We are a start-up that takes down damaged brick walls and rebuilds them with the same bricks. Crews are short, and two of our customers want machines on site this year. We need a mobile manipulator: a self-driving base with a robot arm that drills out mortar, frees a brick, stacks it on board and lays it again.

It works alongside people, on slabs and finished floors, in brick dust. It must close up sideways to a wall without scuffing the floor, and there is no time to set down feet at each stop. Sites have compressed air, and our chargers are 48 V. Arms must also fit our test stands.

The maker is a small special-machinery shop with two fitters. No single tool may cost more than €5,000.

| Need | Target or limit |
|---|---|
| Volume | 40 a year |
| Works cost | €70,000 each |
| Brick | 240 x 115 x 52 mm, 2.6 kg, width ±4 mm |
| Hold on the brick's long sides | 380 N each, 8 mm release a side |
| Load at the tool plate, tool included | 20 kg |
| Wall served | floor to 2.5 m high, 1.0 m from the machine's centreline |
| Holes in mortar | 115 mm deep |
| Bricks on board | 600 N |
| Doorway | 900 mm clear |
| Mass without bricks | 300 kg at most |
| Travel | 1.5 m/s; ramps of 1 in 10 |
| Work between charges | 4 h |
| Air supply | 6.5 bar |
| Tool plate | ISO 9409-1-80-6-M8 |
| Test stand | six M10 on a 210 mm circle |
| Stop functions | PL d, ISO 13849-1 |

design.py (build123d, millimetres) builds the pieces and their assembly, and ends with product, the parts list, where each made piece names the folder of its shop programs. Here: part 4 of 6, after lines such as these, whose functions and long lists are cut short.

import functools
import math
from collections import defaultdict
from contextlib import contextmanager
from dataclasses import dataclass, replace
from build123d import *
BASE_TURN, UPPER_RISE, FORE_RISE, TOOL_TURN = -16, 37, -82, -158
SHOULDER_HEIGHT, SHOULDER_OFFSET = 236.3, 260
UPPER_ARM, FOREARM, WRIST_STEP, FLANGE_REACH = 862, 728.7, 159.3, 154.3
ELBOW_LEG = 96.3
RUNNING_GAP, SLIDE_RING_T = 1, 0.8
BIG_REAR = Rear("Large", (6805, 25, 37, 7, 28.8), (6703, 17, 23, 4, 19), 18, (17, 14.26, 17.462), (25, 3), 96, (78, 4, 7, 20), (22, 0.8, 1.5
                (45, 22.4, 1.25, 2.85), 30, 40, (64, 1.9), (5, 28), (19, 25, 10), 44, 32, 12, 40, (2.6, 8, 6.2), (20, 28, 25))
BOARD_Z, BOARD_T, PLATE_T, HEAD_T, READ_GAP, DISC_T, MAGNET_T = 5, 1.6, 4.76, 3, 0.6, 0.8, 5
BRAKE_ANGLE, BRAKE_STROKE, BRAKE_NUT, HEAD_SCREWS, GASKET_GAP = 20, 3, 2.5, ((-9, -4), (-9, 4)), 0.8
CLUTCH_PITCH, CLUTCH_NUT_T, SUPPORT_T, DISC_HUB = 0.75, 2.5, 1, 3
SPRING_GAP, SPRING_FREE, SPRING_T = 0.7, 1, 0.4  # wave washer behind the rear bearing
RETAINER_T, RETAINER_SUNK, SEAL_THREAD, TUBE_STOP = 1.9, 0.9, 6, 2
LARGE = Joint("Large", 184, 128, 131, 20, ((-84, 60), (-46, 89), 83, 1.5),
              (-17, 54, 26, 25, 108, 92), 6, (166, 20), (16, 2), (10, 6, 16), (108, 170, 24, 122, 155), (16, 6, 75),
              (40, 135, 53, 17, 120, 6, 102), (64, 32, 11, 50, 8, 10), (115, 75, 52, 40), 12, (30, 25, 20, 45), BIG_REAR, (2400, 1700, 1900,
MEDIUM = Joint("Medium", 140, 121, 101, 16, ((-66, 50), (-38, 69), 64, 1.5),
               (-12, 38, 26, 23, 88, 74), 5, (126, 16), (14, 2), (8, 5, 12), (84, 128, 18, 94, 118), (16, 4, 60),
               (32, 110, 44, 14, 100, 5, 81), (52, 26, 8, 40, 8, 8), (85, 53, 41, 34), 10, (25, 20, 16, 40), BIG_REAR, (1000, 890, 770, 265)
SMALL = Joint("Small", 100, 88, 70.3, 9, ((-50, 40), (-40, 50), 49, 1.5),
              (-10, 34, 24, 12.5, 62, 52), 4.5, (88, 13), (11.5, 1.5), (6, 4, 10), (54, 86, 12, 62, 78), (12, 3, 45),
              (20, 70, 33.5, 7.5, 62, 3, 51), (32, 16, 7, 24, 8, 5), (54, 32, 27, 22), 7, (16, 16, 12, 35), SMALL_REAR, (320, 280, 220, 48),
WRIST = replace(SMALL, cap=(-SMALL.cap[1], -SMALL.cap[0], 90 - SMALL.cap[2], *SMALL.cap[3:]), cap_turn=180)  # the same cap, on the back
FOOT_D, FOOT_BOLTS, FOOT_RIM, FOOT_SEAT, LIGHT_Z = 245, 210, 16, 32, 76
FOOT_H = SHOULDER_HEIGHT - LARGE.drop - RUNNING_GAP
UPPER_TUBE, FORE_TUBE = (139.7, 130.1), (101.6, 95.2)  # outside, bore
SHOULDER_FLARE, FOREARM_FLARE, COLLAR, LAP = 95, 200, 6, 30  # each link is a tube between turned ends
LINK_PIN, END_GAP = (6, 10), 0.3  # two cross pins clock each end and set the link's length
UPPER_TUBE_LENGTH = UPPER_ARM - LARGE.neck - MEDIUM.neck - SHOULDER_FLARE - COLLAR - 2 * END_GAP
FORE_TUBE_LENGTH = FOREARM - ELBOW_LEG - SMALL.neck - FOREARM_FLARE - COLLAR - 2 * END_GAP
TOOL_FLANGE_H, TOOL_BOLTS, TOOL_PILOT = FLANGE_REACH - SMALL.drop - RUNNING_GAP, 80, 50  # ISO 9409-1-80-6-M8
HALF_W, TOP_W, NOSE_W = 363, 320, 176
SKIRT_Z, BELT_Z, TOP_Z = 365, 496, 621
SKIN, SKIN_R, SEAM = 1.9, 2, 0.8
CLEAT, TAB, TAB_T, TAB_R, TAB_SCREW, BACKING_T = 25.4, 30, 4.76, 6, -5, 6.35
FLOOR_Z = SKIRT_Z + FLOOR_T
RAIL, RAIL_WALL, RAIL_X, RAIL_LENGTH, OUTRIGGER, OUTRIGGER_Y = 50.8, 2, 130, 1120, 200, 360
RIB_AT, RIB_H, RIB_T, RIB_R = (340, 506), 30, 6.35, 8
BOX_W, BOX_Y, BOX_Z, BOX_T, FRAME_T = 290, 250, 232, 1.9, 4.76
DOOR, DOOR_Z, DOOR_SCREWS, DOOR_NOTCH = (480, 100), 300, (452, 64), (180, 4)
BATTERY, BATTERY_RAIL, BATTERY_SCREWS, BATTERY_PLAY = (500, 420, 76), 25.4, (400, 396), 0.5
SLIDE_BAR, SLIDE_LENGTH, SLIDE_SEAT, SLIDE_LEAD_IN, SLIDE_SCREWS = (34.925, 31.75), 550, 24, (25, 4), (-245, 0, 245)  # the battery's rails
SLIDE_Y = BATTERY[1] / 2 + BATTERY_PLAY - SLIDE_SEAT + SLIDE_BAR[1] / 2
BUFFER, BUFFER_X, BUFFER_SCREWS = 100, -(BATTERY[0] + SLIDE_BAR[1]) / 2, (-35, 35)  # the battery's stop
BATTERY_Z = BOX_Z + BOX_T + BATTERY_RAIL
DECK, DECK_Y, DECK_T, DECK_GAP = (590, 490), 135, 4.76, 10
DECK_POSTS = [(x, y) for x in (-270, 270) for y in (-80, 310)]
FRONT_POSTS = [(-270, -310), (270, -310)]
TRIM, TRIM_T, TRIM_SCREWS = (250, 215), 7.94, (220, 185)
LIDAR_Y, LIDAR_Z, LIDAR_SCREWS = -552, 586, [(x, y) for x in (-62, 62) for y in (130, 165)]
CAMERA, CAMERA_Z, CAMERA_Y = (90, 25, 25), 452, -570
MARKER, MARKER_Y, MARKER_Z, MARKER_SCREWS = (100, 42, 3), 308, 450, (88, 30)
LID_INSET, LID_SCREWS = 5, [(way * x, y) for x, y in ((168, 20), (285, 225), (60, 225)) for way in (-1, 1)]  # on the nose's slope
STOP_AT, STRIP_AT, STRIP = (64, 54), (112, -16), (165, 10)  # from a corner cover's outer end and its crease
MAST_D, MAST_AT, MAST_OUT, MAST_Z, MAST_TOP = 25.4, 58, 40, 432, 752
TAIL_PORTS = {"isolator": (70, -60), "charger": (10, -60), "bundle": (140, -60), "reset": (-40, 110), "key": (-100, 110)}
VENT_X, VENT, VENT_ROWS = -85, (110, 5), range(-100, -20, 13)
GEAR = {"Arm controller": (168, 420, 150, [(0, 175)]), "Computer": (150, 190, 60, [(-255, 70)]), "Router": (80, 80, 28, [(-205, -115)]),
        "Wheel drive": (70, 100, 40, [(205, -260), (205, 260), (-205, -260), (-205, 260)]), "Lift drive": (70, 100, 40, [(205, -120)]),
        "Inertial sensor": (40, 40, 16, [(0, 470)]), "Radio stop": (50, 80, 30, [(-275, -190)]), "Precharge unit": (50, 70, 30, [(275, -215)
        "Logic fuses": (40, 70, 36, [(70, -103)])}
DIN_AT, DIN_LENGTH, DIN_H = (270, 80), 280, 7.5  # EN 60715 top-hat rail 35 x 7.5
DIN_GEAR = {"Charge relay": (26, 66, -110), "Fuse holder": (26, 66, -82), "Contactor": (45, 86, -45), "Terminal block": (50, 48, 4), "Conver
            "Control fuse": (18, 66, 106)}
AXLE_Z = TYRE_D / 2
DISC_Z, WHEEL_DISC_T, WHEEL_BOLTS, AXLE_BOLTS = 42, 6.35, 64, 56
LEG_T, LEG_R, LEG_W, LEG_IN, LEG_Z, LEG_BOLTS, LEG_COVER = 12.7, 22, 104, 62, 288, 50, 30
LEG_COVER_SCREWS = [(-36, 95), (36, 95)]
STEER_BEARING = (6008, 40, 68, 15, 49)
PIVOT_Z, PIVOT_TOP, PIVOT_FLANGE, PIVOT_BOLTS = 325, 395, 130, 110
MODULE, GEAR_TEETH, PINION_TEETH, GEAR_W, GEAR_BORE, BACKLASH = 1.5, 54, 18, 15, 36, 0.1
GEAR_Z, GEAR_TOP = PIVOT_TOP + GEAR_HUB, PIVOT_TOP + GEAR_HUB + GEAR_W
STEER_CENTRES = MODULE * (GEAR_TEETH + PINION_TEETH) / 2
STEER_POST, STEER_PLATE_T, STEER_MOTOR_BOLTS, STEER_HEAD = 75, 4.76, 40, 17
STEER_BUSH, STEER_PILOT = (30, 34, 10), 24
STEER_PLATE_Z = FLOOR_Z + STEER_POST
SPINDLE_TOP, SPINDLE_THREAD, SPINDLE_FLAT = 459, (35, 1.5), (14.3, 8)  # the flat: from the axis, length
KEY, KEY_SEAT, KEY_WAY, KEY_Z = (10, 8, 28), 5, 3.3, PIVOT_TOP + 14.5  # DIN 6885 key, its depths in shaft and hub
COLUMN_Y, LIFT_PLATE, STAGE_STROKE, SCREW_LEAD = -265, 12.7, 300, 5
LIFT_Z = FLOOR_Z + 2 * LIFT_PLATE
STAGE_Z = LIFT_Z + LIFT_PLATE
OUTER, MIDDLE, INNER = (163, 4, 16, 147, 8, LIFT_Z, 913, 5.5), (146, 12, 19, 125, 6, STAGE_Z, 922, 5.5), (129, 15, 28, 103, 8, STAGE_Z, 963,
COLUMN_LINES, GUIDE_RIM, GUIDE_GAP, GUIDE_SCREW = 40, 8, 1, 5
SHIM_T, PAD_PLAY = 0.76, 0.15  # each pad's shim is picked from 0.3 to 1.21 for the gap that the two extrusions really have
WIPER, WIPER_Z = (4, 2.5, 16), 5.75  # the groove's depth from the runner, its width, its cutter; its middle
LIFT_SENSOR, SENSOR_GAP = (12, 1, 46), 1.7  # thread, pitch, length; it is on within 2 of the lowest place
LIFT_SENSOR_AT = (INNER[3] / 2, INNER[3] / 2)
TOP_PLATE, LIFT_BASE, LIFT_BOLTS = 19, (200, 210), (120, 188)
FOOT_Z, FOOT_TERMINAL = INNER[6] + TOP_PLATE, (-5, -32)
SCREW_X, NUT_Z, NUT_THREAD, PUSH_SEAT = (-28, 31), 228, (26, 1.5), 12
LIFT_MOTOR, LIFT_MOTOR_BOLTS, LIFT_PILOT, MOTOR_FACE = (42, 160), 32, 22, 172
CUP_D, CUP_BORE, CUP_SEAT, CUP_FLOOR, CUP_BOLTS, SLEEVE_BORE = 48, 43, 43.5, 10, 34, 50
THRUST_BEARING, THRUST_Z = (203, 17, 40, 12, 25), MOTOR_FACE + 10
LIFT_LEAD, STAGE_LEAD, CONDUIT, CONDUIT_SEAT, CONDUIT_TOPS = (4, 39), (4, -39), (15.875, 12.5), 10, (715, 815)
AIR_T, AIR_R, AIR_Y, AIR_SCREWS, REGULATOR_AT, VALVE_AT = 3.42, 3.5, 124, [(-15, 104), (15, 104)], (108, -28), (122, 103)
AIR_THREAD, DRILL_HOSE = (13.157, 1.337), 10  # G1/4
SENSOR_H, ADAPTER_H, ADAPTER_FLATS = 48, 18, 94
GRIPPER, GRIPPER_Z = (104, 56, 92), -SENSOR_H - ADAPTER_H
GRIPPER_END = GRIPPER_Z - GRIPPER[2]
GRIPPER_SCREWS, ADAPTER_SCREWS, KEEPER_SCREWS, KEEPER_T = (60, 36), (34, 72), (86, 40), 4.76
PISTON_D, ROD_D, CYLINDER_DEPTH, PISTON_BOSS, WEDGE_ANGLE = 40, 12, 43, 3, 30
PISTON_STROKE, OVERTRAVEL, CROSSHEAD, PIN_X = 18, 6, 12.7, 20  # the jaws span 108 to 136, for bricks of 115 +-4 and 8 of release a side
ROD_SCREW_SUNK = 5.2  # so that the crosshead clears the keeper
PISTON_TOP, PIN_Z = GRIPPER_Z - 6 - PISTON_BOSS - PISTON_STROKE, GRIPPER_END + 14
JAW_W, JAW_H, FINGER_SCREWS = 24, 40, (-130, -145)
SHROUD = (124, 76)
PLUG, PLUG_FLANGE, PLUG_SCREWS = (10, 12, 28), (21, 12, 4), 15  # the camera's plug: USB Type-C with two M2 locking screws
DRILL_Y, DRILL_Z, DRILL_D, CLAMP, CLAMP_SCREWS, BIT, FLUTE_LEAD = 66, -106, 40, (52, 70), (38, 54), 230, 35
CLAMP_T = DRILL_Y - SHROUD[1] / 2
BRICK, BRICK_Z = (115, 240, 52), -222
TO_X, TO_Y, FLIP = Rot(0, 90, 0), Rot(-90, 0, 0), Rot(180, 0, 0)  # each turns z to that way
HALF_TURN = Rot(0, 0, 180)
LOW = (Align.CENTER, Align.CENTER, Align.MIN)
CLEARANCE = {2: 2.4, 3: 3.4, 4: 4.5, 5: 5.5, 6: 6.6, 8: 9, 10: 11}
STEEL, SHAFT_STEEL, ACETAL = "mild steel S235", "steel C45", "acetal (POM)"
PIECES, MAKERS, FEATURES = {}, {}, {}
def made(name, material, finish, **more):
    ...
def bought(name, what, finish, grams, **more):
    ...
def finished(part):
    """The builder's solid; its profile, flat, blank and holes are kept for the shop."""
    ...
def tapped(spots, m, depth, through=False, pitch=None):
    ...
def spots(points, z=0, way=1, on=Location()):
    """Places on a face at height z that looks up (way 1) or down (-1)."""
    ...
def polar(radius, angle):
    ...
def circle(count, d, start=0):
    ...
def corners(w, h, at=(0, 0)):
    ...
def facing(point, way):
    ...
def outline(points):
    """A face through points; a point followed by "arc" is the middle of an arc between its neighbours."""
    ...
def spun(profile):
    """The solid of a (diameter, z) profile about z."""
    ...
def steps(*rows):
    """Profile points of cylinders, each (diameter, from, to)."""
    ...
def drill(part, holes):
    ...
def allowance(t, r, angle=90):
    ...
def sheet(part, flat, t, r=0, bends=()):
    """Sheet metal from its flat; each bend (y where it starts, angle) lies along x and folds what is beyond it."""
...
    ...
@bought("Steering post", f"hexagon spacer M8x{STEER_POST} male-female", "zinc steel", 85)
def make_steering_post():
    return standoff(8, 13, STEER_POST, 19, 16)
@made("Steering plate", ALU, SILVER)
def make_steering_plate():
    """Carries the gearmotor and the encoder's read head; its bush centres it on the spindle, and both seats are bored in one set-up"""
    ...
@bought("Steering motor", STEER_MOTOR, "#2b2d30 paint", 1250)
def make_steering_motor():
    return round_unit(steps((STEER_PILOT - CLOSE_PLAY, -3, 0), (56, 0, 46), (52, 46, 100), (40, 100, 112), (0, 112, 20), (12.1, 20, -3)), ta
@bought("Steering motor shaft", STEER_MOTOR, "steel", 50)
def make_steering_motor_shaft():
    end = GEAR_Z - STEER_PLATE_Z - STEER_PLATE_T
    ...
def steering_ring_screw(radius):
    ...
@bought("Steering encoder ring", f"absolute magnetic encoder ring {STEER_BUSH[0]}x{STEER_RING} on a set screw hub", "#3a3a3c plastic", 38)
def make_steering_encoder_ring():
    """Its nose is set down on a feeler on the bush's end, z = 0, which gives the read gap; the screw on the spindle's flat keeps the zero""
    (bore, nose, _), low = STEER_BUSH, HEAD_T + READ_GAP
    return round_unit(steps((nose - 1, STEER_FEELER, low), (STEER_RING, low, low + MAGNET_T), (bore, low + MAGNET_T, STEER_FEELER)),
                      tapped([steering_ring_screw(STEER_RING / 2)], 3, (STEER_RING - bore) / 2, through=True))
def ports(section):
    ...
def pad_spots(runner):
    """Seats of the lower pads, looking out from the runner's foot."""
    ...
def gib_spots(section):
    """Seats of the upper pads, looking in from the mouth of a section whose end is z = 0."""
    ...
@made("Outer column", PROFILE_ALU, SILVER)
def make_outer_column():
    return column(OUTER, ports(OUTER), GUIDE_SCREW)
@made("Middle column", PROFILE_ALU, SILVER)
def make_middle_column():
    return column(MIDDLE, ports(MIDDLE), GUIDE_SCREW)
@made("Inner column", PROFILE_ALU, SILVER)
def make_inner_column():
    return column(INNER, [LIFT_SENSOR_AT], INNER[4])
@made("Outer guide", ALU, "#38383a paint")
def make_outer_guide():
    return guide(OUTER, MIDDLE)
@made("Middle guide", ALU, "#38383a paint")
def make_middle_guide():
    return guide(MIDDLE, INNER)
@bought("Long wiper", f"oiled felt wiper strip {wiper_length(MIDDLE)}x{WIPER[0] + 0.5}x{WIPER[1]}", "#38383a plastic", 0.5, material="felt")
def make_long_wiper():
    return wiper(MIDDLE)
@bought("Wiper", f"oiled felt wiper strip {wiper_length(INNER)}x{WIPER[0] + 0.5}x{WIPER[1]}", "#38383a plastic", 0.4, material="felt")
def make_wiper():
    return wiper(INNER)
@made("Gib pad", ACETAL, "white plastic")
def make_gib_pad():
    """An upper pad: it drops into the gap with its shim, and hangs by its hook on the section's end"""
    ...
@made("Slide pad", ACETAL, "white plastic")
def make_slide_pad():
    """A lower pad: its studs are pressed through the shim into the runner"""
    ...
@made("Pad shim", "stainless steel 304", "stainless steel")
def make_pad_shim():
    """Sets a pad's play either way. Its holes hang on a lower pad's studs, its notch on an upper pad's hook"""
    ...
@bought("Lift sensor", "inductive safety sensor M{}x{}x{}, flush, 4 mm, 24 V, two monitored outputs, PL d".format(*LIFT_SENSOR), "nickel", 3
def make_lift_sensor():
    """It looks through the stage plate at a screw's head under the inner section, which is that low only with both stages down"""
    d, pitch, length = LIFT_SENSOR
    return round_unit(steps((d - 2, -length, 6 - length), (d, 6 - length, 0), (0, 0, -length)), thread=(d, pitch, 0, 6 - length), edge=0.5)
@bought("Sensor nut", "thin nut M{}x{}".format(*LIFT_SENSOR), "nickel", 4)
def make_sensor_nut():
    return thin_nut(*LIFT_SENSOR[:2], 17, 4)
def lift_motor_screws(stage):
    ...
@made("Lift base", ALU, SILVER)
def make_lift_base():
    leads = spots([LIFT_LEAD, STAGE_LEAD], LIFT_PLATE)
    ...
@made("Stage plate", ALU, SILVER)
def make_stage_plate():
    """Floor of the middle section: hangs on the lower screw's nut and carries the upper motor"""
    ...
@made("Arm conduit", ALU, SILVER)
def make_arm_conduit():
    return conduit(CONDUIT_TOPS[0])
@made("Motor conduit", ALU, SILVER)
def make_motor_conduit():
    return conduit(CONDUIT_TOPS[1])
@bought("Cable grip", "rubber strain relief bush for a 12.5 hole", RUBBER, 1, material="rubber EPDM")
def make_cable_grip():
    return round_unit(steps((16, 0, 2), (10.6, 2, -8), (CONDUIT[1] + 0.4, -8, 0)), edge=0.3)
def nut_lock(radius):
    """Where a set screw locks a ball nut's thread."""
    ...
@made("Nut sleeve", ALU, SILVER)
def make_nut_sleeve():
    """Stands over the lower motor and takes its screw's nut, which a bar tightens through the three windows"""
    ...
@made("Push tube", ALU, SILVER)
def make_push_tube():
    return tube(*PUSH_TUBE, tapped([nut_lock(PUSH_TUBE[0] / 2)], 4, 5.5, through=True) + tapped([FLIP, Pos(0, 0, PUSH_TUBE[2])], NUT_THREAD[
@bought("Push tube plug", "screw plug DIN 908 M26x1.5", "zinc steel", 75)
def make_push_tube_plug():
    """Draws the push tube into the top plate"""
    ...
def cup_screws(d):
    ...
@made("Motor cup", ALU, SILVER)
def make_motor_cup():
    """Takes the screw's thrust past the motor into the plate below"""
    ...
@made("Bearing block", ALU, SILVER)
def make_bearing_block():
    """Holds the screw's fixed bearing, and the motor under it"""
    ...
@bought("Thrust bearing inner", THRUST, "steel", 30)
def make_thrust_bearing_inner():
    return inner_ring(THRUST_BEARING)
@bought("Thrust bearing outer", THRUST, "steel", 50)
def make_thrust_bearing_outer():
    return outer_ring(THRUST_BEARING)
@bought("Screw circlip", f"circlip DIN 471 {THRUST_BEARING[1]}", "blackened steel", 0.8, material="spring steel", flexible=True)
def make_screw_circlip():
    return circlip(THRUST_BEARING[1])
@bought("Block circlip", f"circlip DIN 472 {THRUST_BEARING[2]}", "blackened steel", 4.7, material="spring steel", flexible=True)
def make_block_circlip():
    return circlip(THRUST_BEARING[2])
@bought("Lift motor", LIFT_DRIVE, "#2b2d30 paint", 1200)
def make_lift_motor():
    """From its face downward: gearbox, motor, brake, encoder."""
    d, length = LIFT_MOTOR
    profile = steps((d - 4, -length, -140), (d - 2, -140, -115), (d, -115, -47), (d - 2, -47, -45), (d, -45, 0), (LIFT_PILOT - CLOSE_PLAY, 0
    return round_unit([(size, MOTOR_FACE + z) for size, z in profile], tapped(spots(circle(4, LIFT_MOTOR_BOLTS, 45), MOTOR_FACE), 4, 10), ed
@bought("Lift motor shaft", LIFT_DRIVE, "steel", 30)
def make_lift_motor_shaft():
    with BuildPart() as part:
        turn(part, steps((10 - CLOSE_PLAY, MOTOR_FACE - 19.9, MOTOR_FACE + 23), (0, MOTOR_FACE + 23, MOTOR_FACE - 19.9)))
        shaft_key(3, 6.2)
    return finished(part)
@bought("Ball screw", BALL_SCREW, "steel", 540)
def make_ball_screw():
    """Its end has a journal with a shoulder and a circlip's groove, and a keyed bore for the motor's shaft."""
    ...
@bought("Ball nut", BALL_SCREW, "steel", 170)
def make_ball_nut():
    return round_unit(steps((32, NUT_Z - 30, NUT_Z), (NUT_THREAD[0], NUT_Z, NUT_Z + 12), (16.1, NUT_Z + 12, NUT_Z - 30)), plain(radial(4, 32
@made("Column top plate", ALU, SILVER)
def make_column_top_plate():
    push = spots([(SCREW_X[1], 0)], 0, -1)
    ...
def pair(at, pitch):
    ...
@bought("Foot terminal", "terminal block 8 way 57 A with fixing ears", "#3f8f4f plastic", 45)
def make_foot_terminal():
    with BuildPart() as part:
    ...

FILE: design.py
@made("Air bracket", STEEL, "zinc steel")
def make_air_bracket():
    bend = AIR_Y - AIR_R
    down = bend + allowance(AIR_T, AIR_R) - AIR_R
    with BuildPart() as part:
        with BuildSketch(mode=Mode.PRIVATE) as flat:
            add(outline([(-28, 88), (152, 88), (152, down + 50), (80, down + 50), (50, down + 20), (-28, down + 20)]))
            fillet(flat.vertices(), 3)
            pierce(AIR_SCREWS, CLEARANCE[5])
            pierce(pair(VALVE_AT, 30) + pair((REGULATOR_AT[0], down - REGULATOR_AT[1]), 26), CLEARANCE[4])
        sheet(part, flat.sketch, AIR_T, AIR_R, [(bend, -90)])
    return finished(part)


@bought("Air regulator", "filter regulator G1/4 with gauge, 1500 l/min, set to 6.5 bar", "#bdbdb8 paint", 260)
def make_air_regulator():
    """Its back, y = 0, lies on the bracket."""
    with BuildPart() as part:
        with Locations((0, -20, 0)):
            Box(40, 40, 40)
        chamfer(part.edges().filter_by(Axis.Z), 3)
        add(Pos(0, -20, 0) * spun([(0, -20), (30, -20), (30, -62), (12, -72), (12, -82), (0, -82)]))
        with Locations((0, -45, 0)):
            Cylinder(14, 10, rotation=(90, 0, 0))
        drill(part, tapped([facing((x, 0, 0), (0, 1, 0)) for x, _ in pair((0, 0), 26)], 4, 8) + tapped([facing((20, -20, 0), (1, 0, 0))], AIR_THREAD[0], 9, pitch=AIR_THREAD[1]))
    return finished(part)


COUPLING_TURN, COUPLING_LENGTH = Pos(52, 0, 0) * Rot(0, 155, 0), 120


@bought("Air coupling", "G1/4 swivel elbow with shut-off cock and quick coupling", "nickel", 190,
        threads=[{"male": True, "d": AIR_THREAD[0], "pitch": AIR_THREAD[1], "from": [0, 0, 0], "to": [-7, 0, 0]}])
def make_air_coupling():
    with BuildPart() as part:
        add(TO_X * spun(steps((AIR_THREAD[0], -7, 0), (17, 0, 50), (0, 50, -7))))
        add(COUPLING_TURN * spun(steps((24, -34, 16), (14, 16, 60), (21, 60, COUPLING_LENGTH), (0, COUPLING_LENGTH, -34))))
    return finished(part)


@bought("Valve block", "two solenoid valves, 5/2 bistable and 3/2 normally shut 1100 l/min, on a manifold with check valves, 24 V 2 W", "#3f6fd0 plastic", 220)
def make_valve_block():
    with BuildPart() as part:
        Box(46, 30, 16, align=LOW)
        with Locations((-12, 0, 16), (12, 0, 16)):
            Box(20, 26, 26, align=LOW)
        drill(part, tapped(spots(pair((0, 0), 30), 0, -1), 4, 8))
    return finished(part)


# ================================================================ putting it together
PLACES, BODIES, ORDER = defaultdict(list), defaultdict(list, base=[]), [[]]
JOINS, JOINTS, COUPLES, DRIVES, STOPS, LOOPS, CABLES = [], [], [], [], [], [], []


def spot_of(frame, *point):
    return [round(v, 3) for v in (frame * Pos(*point or (0, 0, 0))).position]


def way_of(frame, sign=1):
    return [round(sign * v, 6) for v in frame.z_axis.direction]


def copy_of(name, at, body):
    PLACES[name].append(at)
    BODIES[body].append(f"{name}-{len(PLACES[name])}")
    return BODIES[body][-1]


def put(name, at, body, way=1, travel=60, **more):
    """One step: the piece comes along its own z (way 1 or -1), or along the z of the frame given as way."""
    copy = copy_of(name, at, body)
    ORDER[-1].append({"put": [copy], **(more or {"from": way_of(way) if isinstance(way, Location) else way_of(at, way), "travel": travel})})
    return copy


def put_unit(parts, at, way=1, travel=60):
    """The parts of a bought unit, each (name, body), in one step."""
    copies = [copy_of(name, at, body) for name, body in parts]
    ORDER[-1].append({"put": copies, "from": way_of(at, way), "travel": travel})
    return copies


def put_all(name, places, body, travel=40):
    ways = defaultdict(list)
    for at in places:
        ways[tuple(way_of(at))].append(copy_of(name, at, body))
    ORDER[-1] += [{"put": copies, "from": list(way), "travel": travel} for way, copies in ways.items()]
    return [copy for copies in ways.values() for copy in copies]

def fasten(kind, m, length, places, body, travel=0):
    name = f"{kind} screw M{m}x{length}"
    PIECES[name] = {"bought": f"{SCREWS[kind + ' screw']} M{m}x{length}"}
    return put_all(name, places, body, travel or length + 2)


@contextmanager
def group(name, frame, way=1, travel=100):
    """What is built aside, and then brought in along the frame's z."""
    ORDER.append([])
    yield
    built = ORDER.pop()
    ORDER[-1] += [{"group": name, "steps": built}, {"put": [f"@{name}"], "from": way_of(frame, way), "travel": travel}]


def join(how, first, *others):
    JOINS.extend([first, other, how] for other in others)


def joint(name, kind, on, moves, frame, limits=None, way=1):
    JOINTS.append({"name": name, "type": kind, "on": on, "moves": moves, "at": spot_of(frame), "axis": way_of(frame, way), **({"range": limits} if limits else {})})


def drive(name, by, rated, peak, speed, brake=False):
    DRIVES.append({"joint": name, "by": list(by), "rated": rated, "peak": peak, "speed": speed, "brake": brake})


WORLD, COLUMN = Location(), Pos(0, COLUMN_Y)
SENSOR_FACE = COLUMN * Pos(*LIFT_SENSOR_AT, STAGE_Z - INNER[4] - SENSOR_GAP)


def build_chassis():
    plate = put("Chassis plate", Pos(0, 0, SKIRT_Z), "base")
    seat = put("Column seat", COLUMN * Pos(0, 0, FLOOR_Z), "base")
    tray = put("Battery tray", Pos(0, -BOX_Y, SKIRT_Z) * TO_Y, "base", FLIP)
    join("weld", plate, seat, tray)
    for side in (WORLD, HALF_TURN):
        rail = put("Long rail", side * Pos(RAIL_X, -RAIL_LENGTH / 2, FLOOR_Z + RAIL / 2) * TO_Y, "base", WORLD)
        join("weld", rail, plate, seat)
        for way in (-1, 1):
            outrigger = put("Outrigger", side * Pos(RAIL_X + RAIL / 2, way * OUTRIGGER_Y, FLOOR_Z + RAIL / 2) * TO_X, "base", WORLD)
            root = Plane((RIB_AT[0] + RIB_T, way * (OUTRIGGER_Y + RAIL / 2), FLOOR_Z + RIB_H / 2), (0, 0, way), (-1, 0, 0))
            join("weld", outrigger, plate, rail)
            join("weld", put("Corner rib", side * Location(root), "base", WORLD), plate, rail, outrigger)
        join("weld", put("Battery frame", side * Pos(BOX_W - FRAME_T, 0, DOOR_Z) * Location(Plane.YZ), "base", travel=100), plate, tray)
    put_all("Floor grommet", spots(FLOOR_LEADS, FLOOR_Z), "base")
    bar_z = BOX_Z + BOX_T + SLIDE_BAR[0] / 2
    for side in (WORLD, HALF_TURN):
        put("Battery rail", side * Pos(-SLIDE_LENGTH / 2, SLIDE_Y, bar_z) * TO_X, "base", path=[[0, 0, 40], way_of(side * TO_Y, -20), [700, 0, 0]])
    put("Battery stop", Pos(BUFFER_X, -BUFFER / 2, bar_z) * Rot(0, 0, 90) * TO_X, "base", path=[[0, 0, 40], [-100, 0, 0]])
    fasten("Button", 6, 16, spots(TRAY_SCREWS, BOX_Z, -1), "base")
    put("Battery", Pos(0, 0, BATTERY_Z), "base", TO_X, 650)
    fasten("Button", 6, 40, spots(corners(*BATTERY_SCREWS), BOX_Z, -1), "base")
    for side in (WORLD, HALF_TURN):
        door = side * Pos(BOX_W, 0, DOOR_Z) * Location(Plane.YZ)
        put("Battery door", door, "base", travel=100)
        fasten("Button", 5, 8, spots(corners(*DOOR_SCREWS), SKIN, on=door), "base")


def build_control_gear():
    for name, (_, _, _, places) in GEAR.items():
        put_all(name, spots(places, FLOOR_Z), "base", 200)
        fasten("Cap", 5, 8, spots([point for at in places for point in ears(name, at)], FLOOR_Z + 3), "base")
    rail = put("DIN rail", Pos(*DIN_AT, FLOOR_Z), "base", travel=200)
    fasten("Button", 5, 6, spots(DIN_SCREWS, FLOOR_Z + 1), "base")
    for name, (_, _, y) in DIN_GEAR.items():
        join("snap", put(name, Pos(DIN_AT[0], DIN_AT[1] + y, FLOOR_Z), "base", travel=200), rail)
    put("Charging contact", Pos(0, CHARGE_SCREWS[0][1], SKIRT_Z), "base", -1)
    fasten("Cap", 6, 14, spots(CHARGE_SCREWS, FLOOR_Z), "base")
    with group("front camera", WORLD):
        camera = Pos(0, CAMERA_Y, CAMERA_Z) * Rot(90, 0, 0)
        put("Camera bracket", Pos(0, CAMERA_Y + SKIN + SKIN_R, FLOOR_Z) * HALF_TURN, "base")
        put("Depth camera", camera, "base")
        fasten("Button", 3, 6, spots(CAMERA_SCREWS, -SKIN, -1, camera), "base")
    fasten("Button", 5, 8, spots(BRACKET_SCREWS, FLOOR_Z + SKIN), "base")


def build_wheel_module(where, at):
    leg, wheel, pinion = f"{where} leg", f"{where} wheel", f"{where} pinion"
    axle, plate = at * Pos(0, 0, AXLE_Z) * TO_X, at * Pos(0, 0, STEER_PLATE_Z)
    motor = plate * Pos(-STEER_CENTRES, 0, STEER_PLATE_T)
    rings = [("Steering bearing outer", "base"), ("Steering bearing inner", leg)]
    with group(f"{where} module", at, -1, 250):
        case = put("Steering housing", at, "base")
        lower = put_unit(rings, at * Pos(0, 0, PIVOT_Z), -1)
        spindle = put("Steering spindle", at, leg, -1, 145)
        put("Steering spacer", at * Pos(0, 0, PIVOT_Z + STEER_BEARING[3]), leg, travel=130)
        for outer, inner in (lower, put_unit(rings, at * Pos(0, 0, PIVOT_TOP - STEER_BEARING[3]), travel=90)):
            join("press", outer, case)
            join("press", inner, spindle)
        put("Key", at * Pos(GEAR_BORE / 2 - KEY_SEAT, 0, KEY_Z) * TO_X, leg)
        gear = put("Steering gear", at * Pos(0, 0, GEAR_Z), leg, travel=80)
        put("Lock nut", at * Pos(0, 0, GEAR_TOP), leg)
        put("Wheel leg", at * LEG_FRAME, leg, -1)
        fasten("Countersunk", 8, 25, spots(circle(4, LEG_BOLTS, 45), LEG_Z, -1, at), leg)
        hub = put_unit([("Hub motor stator", leg), ("Hub motor rotor", wheel)], axle, travel=140)
        fasten("Cap", 8, 22, spots(circle(4, AXLE_BOLTS, 45), on=at * LEG_BACK), leg)
        put("Leg cover", at * LEG_BACK, leg)
        fasten("Countersunk", 4, 35, spots(LEG_COVER_SCREWS, LEG_COVER, on=at * LEG_BACK), leg)
        with group(f"{where} tyre", axle, travel=130):
            rim = put("Wheel rim", axle, wheel)
            join("weld", rim, put("Wheel disc", axle * Pos(0, 0, DISC_Z), wheel))
            join("glue", rim, put("Tyre", axle, wheel, travel=120))
        fasten("Button", 6, 16, spots(circle(5, WHEEL_BOLTS), DISC_Z + WHEEL_DISC_T, on=axle), wheel)
    put_all("Steering post", spots(PIVOT_POSTS, FLOOR_Z, on=at), "base")
    with group(f"{where} steering drive", at):
        mesh = Rot(0, 0, 180 / PINION_TEETH)
        join("press", put("Steering plate", plate, "base"), put("Steering bush", plate * Pos(0, 0, STEER_PLATE_T - STEER_BUSH[2]), "base"))
        steering = [copy_of("Steering motor", motor, "base"), copy_of("Steering motor shaft", motor * mesh, pinion)]
        ORDER[-1].append({"put": steering, "from": [0, 0, 1], "travel": 60})
        fasten("Countersunk", 5, 12, spots(circle(4, STEER_MOTOR_BOLTS, 45), -STEER_PLATE_T, -1, motor), "base")
        small = put("Steering pinion", at * Pos(-STEER_CENTRES, 0, GEAR_Z) * mesh, pinion, -1)
        fasten("Set", 5, 6, [at * Pos(-STEER_CENTRES, 0, GEAR_Z) * mesh * PINION_SCREW], pinion)
    fasten("Cap", 8, 18, spots(PIVOT_POSTS, STEER_PLATE_T, on=plate), "base")
    head = plate * HALF_TURN * Pos(-STEER_HEAD, 0, STEER_PLATE_T)
    put("Absolute encoder head", head, "base")
    fasten("Cap", 2, 8, spots(HEAD_SCREWS, HEAD_T, on=head), "base")
    put("Steering encoder ring", plate * Pos(0, 0, STEER_PLATE_T), leg)
    fasten("Set", 3, 8, [plate * Pos(0, 0, STEER_PLATE_T) * steering_ring_screw(SPINDLE_FLAT[0] + 8)], leg)
    joint(f"{where} steering", "hinge", "base", leg, at * Pos(0, 0, SKIRT_Z), [-160, 160])
    joint(pinion, "hinge", "base", pinion, motor)
    joint(wheel, "hinge", leg, wheel, Pos(axle.position) * TO_X)
    COUPLES.append({"follows": pinion, "drive": f"{where} steering", "ratio": -GEAR_TEETH / PINION_TEETH, "between": [small, gear]})
    drive(f"{where} steering", steering, 40, 80, 170)
    drive(wheel, hub, 27, 70, 1040, True)


def build_screw_drive(name, on, moves, at, way):
    spin, seat = f"{name} screw", at * Pos(0, 0, THRUST_Z)
    with group(f"{name} screw drive", at, way, 580):
        screw = put_unit([("Ball screw", spin), ("Ball nut", moves)], at)
        join("press", screw[0], put_unit([("Thrust bearing outer", on), ("Thrust bearing inner", spin)], seat, -1)[1])
        join("snap", put("Screw circlip", seat * FLIP, spin), screw[0])
        with group(f"{name} lift motor", at, -1):
            block = put("Bearing block", at, on)
            motor = put_unit([("Lift motor", on), ("Lift motor shaft", spin)], at, -1)
            fasten("Cap", 4, 12, spots(circle(4, LIFT_MOTOR_BOLTS, 45), THRUST_Z - 6, on=at), on, 40)
            put("Motor cup", at, on, -1, 190)
            fasten("Countersunk", 3, 8, [at * spot for spot in cup_screws(CUP_D - 0.4)], on)
        join("snap", put("Block circlip", seat * Pos(0, 0, THRUST_BEARING[3]), on, travel=370), block)
    return motor, screw


def fit_pads(copy, runner, body):
    seats = [COLUMN * Pos(0, 0, runner[5]) * spot for spot in pad_spots(runner)]
    put_all("Pad shim", seats, body)
    join("press", copy, *put_all("Slide pad", [seat * Pos(0, 0, SHIM_T) for seat in seats], body))


def build_guide(name, felt, section, runner, body):
    top = COLUMN * Pos(0, 0, section[6])
    for k, seat in enumerate(gib_spots(section), 1):
        with group(f"{name.lower()} pad {k}", WORLD):
            put("Gib pad", top * seat * Pos(0, 0, SHIM_T), body)
            put("Pad shim", top * seat, body, -1, 10)
    with group(name.lower(), WORLD):
        put(name, top, body)
        for k in range(4):
            put(felt, top * Rot(0, 0, 90 * k) * Pos(runner[0] / 2 + WIPER[0], 0, WIPER_Z) * TO_X, body, -1, 20)
    fasten("Countersunk", GUIDE_SCREW, 20, spots(ports(section), GUIDE_RIM, on=top), body)


def build_lift():
    base, stage = COLUMN * Pos(0, 0, LIFT_Z - LIFT_PLATE), COLUMN * Pos(0, 0, LIFT_Z)
    motors = [COLUMN * Pos(SCREW_X[0], 0, LIFT_Z), COLUMN * Pos(SCREW_X[1], 0, STAGE_Z)]
    locks = [at * Pos(0, 0, NUT_Z) * nut_lock(NUT_THREAD[0] / 2 + 4) for at in motors]
    with group("lift", WORLD, travel=200):
        floor = put("Lift base", base, "base")
        put("Lift sensor", SENSOR_FACE, "base", -1)
        put("Sensor nut", base * Pos(*LIFT_SENSOR_AT) * FLIP, "base")
        for name, at, top in zip(("Arm conduit", "Motor conduit"), (LIFT_LEAD, STAGE_LEAD), CONDUIT_TOPS):
            pipe = put(name, stage * Pos(*at, -CONDUIT_SEAT), "base")
            join("glue", floor, pipe)
            join("press", pipe, put("Cable grip", COLUMN * Pos(*at, top), "base"))
        put("Outer column", stage, "base", travel=150)
        fasten("Countersunk", 8, 30, spots(ports(OUTER), 0, -1, base), "base")
        with group("middle stage", WORLD, travel=560):
            plate = put("Stage plate", stage, "middle stage")
            join("press", plate, put("Nut sleeve", motors[0], "middle stage", -1, 260))
            lower_motor, lower = build_screw_drive("lower", "base", "middle stage", motors[0], -1)
            fasten("Set", 4, 4, locks[:1], "middle stage", 20)
            upper_motor, upper = build_screw_drive("upper", "middle stage", "top stage", motors[1], 1)
            fasten("Countersunk", 5, 20, spots(lift_motor_screws(1), 0, -1, stage), "middle stage")
            put("Push tube", motors[1] * Pos(0, 0, NUT_Z), "top stage", travel=360)
            fasten("Set", 4, 4, locks[1:], "top stage")
            middle = put("Middle column", COLUMN * Pos(0, 0, STAGE_Z), "middle stage", travel=570)
            fasten("Cap", 6, 20, spots(ports(MIDDLE), 6.7, -1, stage), "middle stage")
            fit_pads(middle, MIDDLE, "middle stage")
        fasten("Countersunk", 5, 20, spots(lift_motor_screws(0), 0, -1, base), "base")
        build_guide("Outer guide", "Long wiper", OUTER, MIDDLE, "base")
        with group("top stage", WORLD, travel=570):
            inner = put("Inner column", COLUMN * Pos(0, 0, STAGE_Z), "top stage")
            fit_pads(inner, INNER, "top stage")
            fasten("Cap", INNER[4], 18, spots([LIFT_SENSOR_AT], STAGE_Z, -1, COLUMN), "top stage")  # the sensor's target
        build_guide("Middle guide", "Wiper", MIDDLE, INNER, "middle stage")
    fasten("Cap", 8, 25, spots(corners(*LIFT_BOLTS), LIFT_Z, on=COLUMN), "base")
    for name, on, moves, frame, motor, screw, rest in (("lower", "base", "middle stage", motors[0], lower_motor, lower, [floor, plate]),
                                                       ("upper", "middle stage", "top stage", motors[1], upper_motor, upper, [plate, inner])):
        joint(f"{name} lift", "slide", on, moves, COLUMN * Pos(0, 0, TOP_Z), [0, STAGE_STROKE])
        joint(f"{name} screw", "hinge", on, f"{name} screw", frame * Pos(0, 0, THRUST_Z + THRUST_BEARING[3] / 2))
        COUPLES.append({"follows": f"{name} screw", "drive": f"{name} lift", "ratio": -360 / SCREW_LEAD, "between": screw, "unit": True})
        STOPS.extend([{"joint": f"{name} lift", "at": 0, "between": rest}, {"joint": f"{name} lift", "at": STAGE_STROKE, "between": screw}])
        drive(f"{name} lift", motor, 3000, 5000, 40, True)  # at full stroke and reach it lifts 1000 N, and the guides drag 1400 N


MAST = SIDE.outside(MAST_AT, MAST_Z - BELT_Z) * Pos(0, 0, MAST_OUT) * TO_Y * HALF_TURN
CORNERS = [(side, *corner) for side in (WORLD, HALF_TURN) for corner in ((LEFT_CORNER, "Left"), (RIGHT_CORNER, "Right"))]


def tail_port(name):
    return HALF_TURN * NOSE.outside(NOSE_W + TAIL_PORTS[name][0], TAIL_PORTS[name][1])


INSIDE = Pos(0, 0, -SKIN) * FLIP


@contextmanager
def hood(name, side, facet):
    """A cover with all that it carries; it draws off outward once its four screws are out."""
    with group(name.lower(), side * facet.frame, -1, 280):
        skin = put(name, side * facet.frame, "base")
        join("weld", skin, *[put("Cover cleat", side * at, "base", side * facet.frame) for at in facet.cleats()])
        join("weld", skin, *[put("Side tab" if facet is SIDE else "Nose tab", side * at, "base", side * facet.frame) for at in facet.tabs()])
        wings = {put(f"{hand} corner cover", side * corner.frame, "base", -1): corner for end, corner, hand in CORNERS if facet is NOSE and end is side}
        join("weld", skin, *wings)
        for wing, corner in wings.items():
            stop = side * corner.outside(*on_corner(corner, STOP_AT))
            put_unit([("Stop switch", "base"), ("Stop button", "base")], stop)
            put("Panel nut", stop * INSIDE, "base", travel=40)
            join("glue", wing, put("Light strip", side * corner.outside(*on_corner(corner, STRIP_AT)), "base"))
        yield skin


def fit_reflectors(side):
    seats = [side * SIDE.outside(*at) for at in MARKERS]
    put_all("Side reflector", seats, "base")
    put_all("Small tapping screw", [spot for seat in seats for spot in spots(corners(*MARKER_SCREWS), MARKER[2], on=seat)], "base", 12)


def build_shell():
    roof = TOP_Z + SKIN
    put_all("Deck post", spots(DECK_POSTS + FRONT_POSTS, FLOOR_Z), "base")
    fasten("Button", 6, 16, spots(DECK_POSTS + FRONT_POSTS, SKIRT_Z, -1), "base", 160)
    put_all("Blanking plug", spots(ACCESS_HOLES, BOX_Z, -1), "base")
    join("glue", put("Top cover", Pos(0, 0, TOP_Z), "base", travel=380), put("Seam seal", Pos(0, 0, TOP_Z - 0.2), "base", travel=380))
    fasten("Button", 6, 16, spots(FRONT_POSTS, roof), "base")
    with hood("Nose cover", WORLD, NOSE) as nose:
        join("glue", nose, put("Camera window", NOSE.outside(NOSE_W, CAMERA_Z - BELT_Z), "base"))
        with group("nose lid", LIDAR_SEAT):
            put("Lidar bracket", LIDAR_SEAT, "base")
            put_unit([("Lidar", "base"), ("Lidar dome", "base")], LIDAR_AXIS)
            fasten("Cap", 5, 20, spots(LIDAR_BOLTS, -12, -1, LIDAR_AXIS), "base")
            put("Nose lid", LIDAR_SEAT * Pos(0, 0, -SKIN), "base", -1)
            put_all("Tapping screw", spots(LIDAR_SCREWS, -SKIN, -1, LIDAR_SEAT), "base", 15)
            put("Cover grommet", LIDAR_SEAT * Pos(*LIDAR_LEAD), "base")
        put_all("Tapping screw", spots(LID_SCREWS, on=LIDAR_SEAT), "base", 15)
    with hood("Tail cover", HALF_TURN, NOSE) as tail:
        join("glue", tail, put("Vent filter", HALF_TURN * NOSE.outside(NOSE_W + VENT_X, -60.5) * INSIDE, "base", travel=30))
        for name, port in (("Isolator", "isolator"), ("Charging socket", "charger"), ("Bundle socket", "bundle"), ("Reset button", "reset"), ("Key switch", "key")):
            put(name, tail_port(port), "base")
            put("Panel nut", tail_port(port) * INSIDE, "base", travel=40)
        for at in AERIALS:
            put("Aerial", HALF_TURN * NOSE.outside(*at), "base")
            put("Nut M6", HALF_TURN * NOSE.outside(*at) * INSIDE, "base", travel=20)
    with hood("Side cover", HALF_TURN, SIDE):
        fit_reflectors(HALF_TURN)
    with hood("Mast side cover", WORLD, SIDE) as left:
        join("weld", left, put("Mast backing", SIDE.frame * Pos(0, 0, SKIN), "base"))
        fit_reflectors(WORLD)
        put("Mast grommet", SIDE.outside(*MAST_LEAD), "base")
        put("Mast foot", MAST, "base", MAST * TO_Y)
        fasten("Button", 6, 20, [SIDE.outside(*point) * INSIDE * Pos(0, 0, BACKING_T) for point in MAST_SCREWS], "base")
        mast = put("Mast", MAST, "base")
        join("press", mast, put("Mast plug", MAST, "base", -1))
        fasten("Set", 6, 6, [MAST * facing((0, MAST_D / 2 + 6, 23), (0, 1, 0))], "base")
        join("glue", mast, put("Mast antenna", MAST * Pos(0, 0, MAST_TOP - MAST_Z), "base"))
    fasten("Button", 6, 14, spots(CLEAT_SCREWS, SKIRT_Z, -1), "base")
    fasten("Button", 4, 6, spots(TAB_SCREWS, roof), "base")
    put_all("Deck spacer", spots(DECK_POSTS, roof), "base")
    put("Deck", Pos(0, 0, roof + DECK_GAP), "base")
    fasten("Countersunk", 6, 30, spots(DECK_POSTS, roof + DECK_GAP + DECK_T), "base")
    with group("trim", WORLD, travel=380):
        join("glue", put("Column trim", COLUMN * Pos(0, 0, roof), "base"), put("Column seal", COLUMN * Pos(0, 0, roof), "base", -1))
    put_all("Tapping screw", spots(corners(*TRIM_SCREWS), roof + TRIM_T, on=COLUMN), "base", 15)


AIR = COLUMN * Pos(0, 0, INNER[6] - AIR_T)
REGULATOR = AIR * Pos(REGULATOR_AT[0], AIR_Y, REGULATOR_AT[1])
FOOT = COLUMN * Pos(0, 0, FOOT_Z)


def build_column_head():
    with group("column head", WORLD):
        plate = put("Column top plate", COLUMN * Pos(0, 0, INNER[6]), "top stage")
        join("press", plate, *put_all("Dowel", spots(FOOT_DOWELS, -8, on=FOOT), "top stage"))
        join("press", plate, put("Cable grip", COLUMN * Pos(*LIFT_LEAD, INNER[6]) * FLIP, "top stage"))
        put("Air bracket", AIR, "top stage", -1)
        fasten("Button", 5, 10, spots(AIR_SCREWS, 0, -1, AIR), "top stage")
        put("Valve block", AIR * Pos(*VALVE_AT, AIR_T), "top stage")
        fasten("Button", 4, 8, spots(pair(VALVE_AT, 30), 0, -1, AIR), "top stage")
        put("Air regulator", REGULATOR, "top stage", -1)
        fasten("Button", 4, 8, [REGULATOR * facing((x, AIR_T, 0), (0, 1, 0)) for x, _ in pair((0, 0), 26)], "top stage")
        put("Air coupling", REGULATOR * Pos(20, -20, 0), "top stage", TO_X)
    fasten("Countersunk", 8, 35, spots(ports(INNER), on=FOOT), "top stage")
    put("Push tube plug", FOOT * Pos(SCREW_X[1], 0), "top stage")
    put("Foot terminal", FOOT * Pos(*FOOT_TERMINAL), "top stage")
    fasten("Cap", 4, 12, spots(pair(FOOT_TERMINAL, 52), 4, on=FOOT), "top stage")
    foot = put("Arm foot", FOOT, "top stage")
    fasten("Cap", 10, 50, spots(circle(6, FOOT_BOLTS), FOOT_SEAT, on=FOOT), "top stage")
    join("glue", foot, put("Light ring", FOOT * Pos(0, 0, LIGHT_Z), "top stage"))


# Each housing's frame: the joint's axis is z, the neck points along x.
BASE_JOINT = FOOT * Rot(0, 0, BASE_TURN) * Pos(0, 0, SHOULDER_HEIGHT)
SHOULDER_JOINT = BASE_JOINT * TO_X * Pos(0, 0, SHOULDER_OFFSET) * Rot(0, 0, -90 - UPPER_RISE)
ELBOW_JOINT = SHOULDER_JOINT * Pos(UPPER_ARM, 0, 0) * HALF_TURN
ELBOW = ELBOW_JOINT * Pos(0, 0, MEDIUM.face - RUNNING_GAP - ELBOW_LEG) * Rot(0, 0, UPPER_RISE - FORE_RISE - 180) * FLIP
WRIST_1 = ELBOW * Pos(FOREARM, 0, 0) * HALF_TURN
WRIST_2 = WRIST_1 * Rot(0, 0, -FORE_RISE - 180) * Pos(0, 0, -WRIST_STEP) * Rot(0, -90, 0)
WRIST_3 = WRIST_2 * Rot(0, 0, -90) * Pos(0, 0, -WRIST_STEP) * Rot(0, -90, 0)
TOOL = WRIST_3 * Pos(0, 0, -FLANGE_REACH) * Rot(0, 0, TOOL_TURN)
# Name: size, housing's frame and body, the lip that takes its output and that body, angle from its home, speed
ARM = {"base": (LARGE, BASE_JOINT, "shoulder", FOOT * Pos(0, 0, FOOT_H), "top stage", BASE_TURN, 120),
       "shoulder": (LARGE, SHOULDER_JOINT, "upper arm", BASE_JOINT * LARGE.neck_face, "shoulder", -UPPER_RISE, 120),
       "elbow": (MEDIUM, ELBOW_JOINT, "upper arm", ELBOW * ELBOW_FACES[0], "forearm", UPPER_RISE - FORE_RISE, 150),
       "wrist 1": (SMALL, WRIST_1, "forearm", WRIST_2 * SMALL.neck_face, "first wrist", -FORE_RISE, 210),
       "wrist 2": (WRIST, WRIST_2, "first wrist", WRIST_3 * SMALL.neck_face, "second wrist", 90, 210),
       "wrist 3": (SMALL, WRIST_3, "second wrist", TOOL * Pos(0, 0, TOOL_FLANGE_H), "tool", TOOL_TURN + 180, 210)}
# Straps: piece, body, frame with the hose's eye on +x, the eye's distance
STRAPS = [("Upper arm strap", "upper arm", SHOULDER_JOINT * TO_X * Pos(0, 0, 225) * Rot(0, 0, 190), UPPER_TUBE[0] / 2 + 13),
          ("Upper arm strap", "upper arm", SHOULDER_JOINT * TO_X * Pos(0, 0, 640) * Rot(0, 0, 215), UPPER_TUBE[0] / 2 + 13),
          ("Forearm strap", "forearm", ELBOW * TO_X * Pos(0, 0, 580) * Rot(0, 0, 20), FORE_TUBE[0] / 2 + 13)]


def close_lip(j, face, body):
    """The ring of radial screws, and the rubber band that is stretched over their heads."""
    fasten("Countersunk", *j.lip[1:], [spot * Pos(0, 0, -0.3) for spot in lip_spots(j, face)], body)
    put(f"{j.name} band", face * Pos(0, 0, -j.band[0]), body, in_place="opened")


def build_gear(name, j, at, out, fixed, output):
    """Flexspline and circular spline are centred on the roller bearing while the flexspline is still round."""
    roller = [copy_of(f"{j.name} roller bearing outer", at * Pos(0, 0, j.roller_z), fixed), copy_of(f"{j.name} roller bearing inner", out * Pos(0, 0, j.roller_z), output)]
    ORDER[-1].append({"put": roller, "from": way_of(at), "travel": 60})
    with group(f"{name} output", at, -1, 200):
        hub = put(f"{j.name} output hub", out, output)
        pipe = put(f"{j.name} cable tube", out * Pos(0, 0, j.web_z + TUBE_STOP), output)
        join("glue", pipe, hub)
        cup = put(f"{j.name} flexspline", out * Pos(0, 0, j.cup_z), output, travel=180)
        fasten("Cap", j.hub[5], j.screws[1], spots(circle(j.hub[4], j.hub[3]), j.web_z, -1, out), output)
    fasten("Cap", j.bolts[1], j.screws[2], spots(hub_screws(j), j.rim_z, -1, out), output)
    put(f"{j.name} gear case", at, fixed, travel=180)
    put(f"{j.name} circular spline", at * Pos(0, 0, j.ring_z), fixed, travel=180)
    fasten("Cap", j.gear[5], j.screws[0], spots(gear_screws(j), j.gear_top, on=at), fixed)
    return cup, pipe


def build_motor(name, j, at, fixed, spin):
    """The wave generator stands out of the drive case, so it enters the flexspline in plain view; the shaft is turned as the motor is lowered."""
    size, r, rear, top = j.name, j.rear, j.rear.name, at * Pos(0, 0, j.shield_top)
    rings = [(f"Bearing {r.bearing[0]} outer", fixed), (f"Bearing {r.bearing[0]} inner", spin)]  # 2RS: their seals close the gear's room
    with group(f"{name} motor", at, travel=180):
        case = put(f"{size} drive case", at, fixed)
        front = put_unit(rings, at * Pos(0, 0, j.front_z))
        put(f"{rear} bearing retainer", at * Pos(0, 0, j.front_top), fixed)
        fasten("Countersunk", 3, 8, spots(retainer_screws(r), j.front_top + RETAINER_T, on=at), fixed)
        coils = put(f"{size} stator", at * Pos(0, 0, j.stator_z), fixed)
        with group(f"{name} shaft", at, travel=120):
            shaft = put(f"{size} motor shaft", at, spin)
            magnets = put(f"{size} rotor", at * Pos(0, 0, j.stator_z + 4), spin, travel=90)
            back = put_unit(rings, at * Pos(0, 0, j.rear_z))
        put(f"{rear} wave washer", at * Pos(0, 0, j.rear_z + r.bearing[3] + SPRING_GAP / 2), fixed)
        shield = put(f"{size} end shield", at, fixed)
        fasten("Button", 3, r.bearing[3] + 5, spots(shield_screws(j), on=top), fixed)
        join("glue", shield, put(f"{rear} lead bush", top * Pos(*motor_lead(j), -r.bearing[3] - 1), fixed), put(f"{rear} thermal pad", top * Pos(-r.pad[2], 0), fixed))
        cam = put(f"{size} wave generator", at * Pos(0, 0, j.ring_z), spin, -1)
        nose = at * Pos(0, 0, j.ring_z) * FLIP
        join("press", put(f"{rear} seal nut", nose, spin), put(f"{rear} shaft seal", nose * Pos(0, 0, SEAL_THREAD), spin))
    fasten("Cap", j.bolts[1], j.screws[3], spots(tie_screws(j), j.shoulder - j.bolts[1] - 0.5, on=at), fixed)
    join("press", shaft, front[1], back[1])
    join("glue", shaft, magnets)
    join("glue", case, coils)
    return cam, coils, magnets


def build_brake(j, top, spin):
    """The slip clutch and the encoder disc on the shaft's rear end."""
    r = j.rear
    for name, z in (("support ring", j.support_z), ("disc spring", j.support_z + SUPPORT_T - j.squeeze / 2), ("friction washer", r.clutch[3]), ("brake star", r.star_z),
                    ("friction washer", r.star_z + r.star[1]), ("brake nut", r.nut_z), ("encoder disc", r.disc_z)):
        put(f"{r.name} {name}", top * Pos(0, 0, z), spin)
    fasten("Set", 2, 3, [top * Pos(0, 0, r.disc_z) * disc_screw(r)], spin)

def build_joint(name, *inlet):
    """The drive is built, wired and run in on the bench, and goes into its housing as one closed unit; the joint is then brought in along the frame given."""
    j, at, fixed, lip, output, angle, speed = ARM[name]
    size, r, rear, spin, pin = j.name, j.rear, j.rear.name, f"{name} rotor", f"{name} brake"
    out, top, (count, m, long) = lip * Pos(0, 0, j.drop + RUNNING_GAP), at * Pos(0, 0, j.shield_top), j.bolts
    spacers = ("Large board spacer", "Large plate spacer") if r is BIG_REAR else ("Board spacer", "Plate spacer")
    with group(f"{name} joint", *inlet):
        cup, pipe = build_gear(name, j, at, out, fixed, output)
        cam, coils, magnets = build_motor(name, j, at, fixed, spin)
        put_all(spacers[0], spots(post_places(r), on=top), fixed)
        put(f"{rear} drive board", top * Pos(0, 0, BOARD_Z), fixed)
        build_brake(j, top, spin)
        put_all(spacers[1], spots(post_places(r), BOARD_Z + BOARD_T, on=top), fixed)
        plate = top * Pos(0, 0, r.plate_z)
        brake = plate * Pos(*polar(r.pin[1], BRAKE_ANGLE), PLATE_T)
        with group(f"{name} brake plate", at):
            cover = put(f"{rear} cover plate", plate, fixed)
            catch = put_unit([(f"{rear} brake solenoid", fixed), (f"{rear} brake pin", pin)], brake)
            put(f"{rear} solenoid nut", brake * Pos(0, 0, -PLATE_T) * FLIP, fixed, travel=20)
        fasten("Countersunk", r.posts[1], 10, spots(post_places(r), PLATE_T, on=plate), fixed)
        # A sleeve on both rings presses the tube's bearing down to the plate's shoulder.
        steady = put_unit([(f"Bearing {r.steady[0]} outer", fixed), (f"Bearing {r.steady[0]} inner", output)], plate * Pos(0, 0, PLATE_T - r.steady[3]))
        put("Motor encoder head", plate * Pos(-r.head, 0, -HEAD_T), fixed, plate * HALF_TURN * TO_X)
        put("Absolute encoder head", plate * Pos(-r.head, 0, PLATE_T), fixed)
        fasten("Cap", 2, 10, spots(HEAD_SCREWS, PLATE_T + HEAD_T, on=plate * Pos(-r.head, 0)), fixed)
        put(f"{rear} encoder ring", top * Pos(0, 0, r.plate_top), output)
        fasten("Set", 3, 5, [top * Pos(0, 0, r.plate_top) * magnet_screw(r)], output)
        # Both tails are fitted now, and their lugs torqued from above on the open board.
        put("Wrist housing" if j is WRIST else f"{size} housing", at, fixed, travel=200)
        fasten("Cap", m, long, spots(circle(count, j.roller[4]), j.roller_z + m + 0.5, -1, at), fixed)
        put(f"{size} output flange", out, output, -1)
        fasten("Cap", m, j.screws[2], spots(flange_screws(j), j.web_z, -1, out), output)
        put(f"{size} gasket", at * j.cap_seat * Pos(0, 0, -0.1), fixed)
        put(f"{size} cap", at * j.cap_seat, fixed)
        fasten("Button", 3, 8, spots(cap_screws(j), 3, on=at * j.cap_seat), fixed)
        put(f"{size} slide ring", lip * Pos(0, 0, RUNNING_GAP - SLIDE_RING_T), output, -1)
    join("press", cover, steady[0])
    join("press", pipe, steady[1])
    inward = name in ("base", "shoulder")
    joint(name, "hinge", *((output, fixed) if inward else (fixed, output)), at * Pos(0, 0, j.roller_z + j.roller[2] / 2), [-360 - angle, 360 - angle])
    joint(spin, "hinge", fixed, spin, at * Pos(0, 0, j.shoulder))
    joint(pin, "slide", fixed, pin, brake, [0, BRAKE_STROKE], -1)
    STOPS.extend({"joint": pin, "at": end, "between": catch} for end in (0, BRAKE_STROKE))
    COUPLES.append({"follows": spin, "drive": name, "ratio": j.ratio if inward else -j.ratio, "between": [cam, cup], "unit": True})
    drive(name, (coils, magnets), j.rated, j.torque[2], speed, True)
    drive(pin, catch, *((2, 6) if r is BIG_REAR else (0.6, 2)), 150)


def build_link(frame, body, first, last, pieces, flare, pipe, length):
    """A tube with its bonded and pinned ends, on the lip whose face is frame."""
    start = frame * Pos(0, 0, flare + END_GAP)
    with group(f"{body} link", frame):
        root, middle = put(pieces[0], frame, body), put(pieces[1], start, body)
        end = put(pieces[2], start * Pos(0, 0, length + END_GAP + COLLAR) * FLIP, body, -1)
        join("glue", middle, root, end)
        for spot, lap in zip(link_pins(pipe, length), (root, root, end, end)):
            join("press", put("Link pin", start * spot * Pos(0, 0, -LINK_PIN[1]), body, travel=20), middle, lap)
    close_lip(first, frame, body)
    j, at = ARM[last][:2]
    build_joint(last, frame)
    close_lip(j, at * j.neck_face, body)


def build_arm():
    for name in ("base", "shoulder"):
        j, _, _, lip, output = ARM[name][:5]
        build_joint(name, lip)
        close_lip(j, lip, output)
    build_link(SHOULDER_JOINT * LARGE.neck_face, "upper arm", LARGE, "elbow", ("Shoulder flare", "Upper arm tube", "Elbow collar"), SHOULDER_FLARE, UPPER_TUBE, UPPER_TUBE_LENGTH)
    put("Elbow", ELBOW, "forearm")
    close_lip(MEDIUM, *ARM["elbow"][3:5])
    build_link(ELBOW * ELBOW_FACES[1], "forearm", MEDIUM, "wrist 1", ("Forearm flare", "Forearm tube", "Wrist collar"), FOREARM_FLARE, FORE_TUBE, FORE_TUBE_LENGTH)
    for before, name in (("wrist 1", "wrist 2"), ("wrist 2", "wrist 3")):
        build_joint(name, ARM[before][3], -1)
        close_lip(SMALL, *ARM[before][3:5])
    with group("tool end", TOOL, -1):
        put("Tool flange", TOOL, "tool")
        put_all("Board spacer", spots(TOOL_POSTS, TOOL_FLOOR, on=TOOL), "tool")
        put("Tool board", TOOL * Pos(0, 0, TOOL_FLOOR + BOARD_Z), "tool")
        fasten("Button", 3, 5, spots(TOOL_POSTS, TOOL_FLOOR + BOARD_Z + BOARD_T, on=TOOL), "tool")
        put("Tool socket", TOOL * TOOL_SOCKET, "tool")
    close_lip(SMALL, *ARM["wrist 3"][3:5])
    for name, body, frame, _ in STRAPS:
        join("tie", put(name, frame, body, in_place="wound"), name.replace("strap", "tube-1"))


CLAMP_FRAME, DRILL = TOOL * Pos(0, DRILL_Y, DRILL_Z) * TO_Y, TOOL * Pos(0, DRILL_Y, DRILL_Z) * TO_X
JAWS = {"front jaw": TOOL, "rear jaw": TOOL * HALF_TURN}
JAW_STROKE = round(PISTON_STROKE * math.tan(math.radians(WEDGE_ANGLE)), 2)


def build_tool():
    join("press", "Tool flange-1", put("Dowel", TOOL * Pos(*TOOL_DOWEL[0], -8), "tool", -1))
    put("Force sensor", TOOL, "tool", -1)
    fasten("Cap", 8, 25, spots(circle(6, TOOL_BOLTS, 30), -13, -1, TOOL), "tool")
    with group("gripper", TOOL, -1):
        body = put("Gripper body", TOOL, "tool")
        join("press", body, put("Rod seal", TOOL * Pos(0, 0, GRIPPER_Z - CYLINDER_DEPTH - 4), "tool"))
        with group("piston", TOOL):
            piston = put("Piston", TOOL, "piston")
            put("Piston ring", TOOL * Pos(0, 0, PISTON_TOP - 4), "piston")
        with group("jaws", TOOL, -1):
            crosshead = put("Crosshead", TOOL * Pos(-PIN_X - 7, 0, PIN_Z) * TO_X, "piston")
            for name, side in JAWS.items():
                put("Jaw", side, name, -1)
                join("press", crosshead, put("Wedge pin", side * Pos(PIN_X, -11, PIN_Z) * TO_Y, "piston"))
        fasten("Cap", 5, 16, [TOOL * Pos(0, 0, PIN_Z - CROSSHEAD / 2 + ROD_SCREW_SUNK) * FLIP], "piston", 30)
        put("Jaw keeper", TOOL * Pos(0, 0, GRIPPER_END - KEEPER_T), "tool", -1)
        fasten("Countersunk", 5, 12, spots(corners(*KEEPER_SCREWS), GRIPPER_END - KEEPER_T, -1, TOOL), "tool")
        with group("cylinder head", TOOL):
            adapter = put("Tool adapter", TOOL * Pos(0, 0, GRIPPER_Z), "tool")
            put("Piston ring", TOOL * Pos(0, 0, GRIPPER_Z - 3.2), "tool", -1)
        fasten("Cap", 6, 20, spots(corners(*GRIPPER_SCREWS), -SENSOR_H - 8, on=TOOL), "tool")
    fasten("Cap", 6, 20, spots(corners(*ADAPTER_SCREWS), GRIPPER_Z + 7, -1, TOOL), "tool")
    with group("shroud", TOOL, -1):
        put("Tool shroud", TOOL, "tool")
        put("Tool camera", TOOL_CAMERA_AT, "tool")
        fasten("Button", 3, 10, spots(TOOL_CAMERA_SCREWS, -6, -1, TOOL_CAMERA_AT), "tool")
        ORDER[-1][-1] = {"put": ORDER[-1][-1]["put"], "path": [way_of(TOOL_CAMERA_AT, -20), way_of(TOOL, 40)]}
    put("Camera plug", TOOL_CAMERA_AT * CAMERA_PORT, "tool")
    fasten("Cap", 2, 8, spots(pair((0, 0), PLUG_SCREWS), PLUG_FLANGE[2], on=TOOL_CAMERA_AT * CAMERA_PORT), "tool")
    put_all("Push fitting", [TOOL * spot for spot in port_spots()], "tool")
    put_all("Spacer sleeve", [TOOL * spot for spot in clamp_spots(GRIPPER[1] / 2)], "tool")
    put("Drill saddle", CLAMP_FRAME * FLIP, "tool", -1)
    fasten("Cap", 5, 20, [TOOL * spot for spot in clamp_spots(SHROUD[1] / 2 + 2.5)], "tool")
    motor = put_unit([("Air drill motor", "tool"), ("Air drill spindle", "drill")], DRILL, travel=170)
    put("Drill clamp", CLAMP_FRAME, "tool")
    fasten("Cap", 5, 35, spots(corners(*CLAMP_SCREWS), CLAMP_T - 4, on=CLAMP_FRAME), "tool")
    join("clamp", "Drill clamp-1", motor[0])
    join("clamp", put("Chuck", DRILL, "drill"), put("Masonry bit", DRILL * Pos(0, 0, 124), "drill"))
    for name, side in JAWS.items():
        put("Finger", side * Pos(BRICK[0] / 2, 0, 0), name, side * TO_X)
        fasten("Cap", 6, 16, [side * spot for spot in finger_spots(BRICK[0] / 2 + 6.5)], name)
        joint(name, "slide", "tool", name, side * Pos(40, 0, GRIPPER_END + JAW_H / 2) * TO_X, [0, JAW_STROKE])
        LOOPS.append({"between": [name, "piston"], "type": "slot", "at": spot_of(side, PIN_X, 9, PIN_Z), "axis": way_of(side * TO_Y), "along": way_of(side * Rot(0, -WEDGE_ANGLE, 0))})
    put("Brick", TOOL * Pos(0, 0, BRICK_Z), "rear jaw", -1)
    joint("grip", "slide", "tool", "piston", TOOL * Pos(0, 0, PISTON_TOP), [0, PISTON_STROKE])  # from the brick; empty jaws close on by OVERTRAVEL
    joint("drill", "hinge", "tool", "drill", DRILL * Pos(0, 0, 55))
    STOPS.append({"joint": "grip", "at": PISTON_STROKE, "between": [piston, adapter]})
    drive("grip", (body, piston), 750, 750, 100)
    drive("drill", motor, 3.3, 6, 6000)


TOOL_CAMERA_AT = TOOL * TOOL_CAMERA


# ================================================================ cables and hoses
RED, WHITE, SIGNAL, HOSE = "red plastic", "white plastic", "grey plastic", "#3f74d8 plastic"
POWER_WIRE, PHASE_WIRE, LIFT_WIRE = 5, 4.5, 3.6  # single cores of 6, 4 and 2.5 mm2
LOGIC_PAIR = 4.5  # 2 x 0.5 mm2
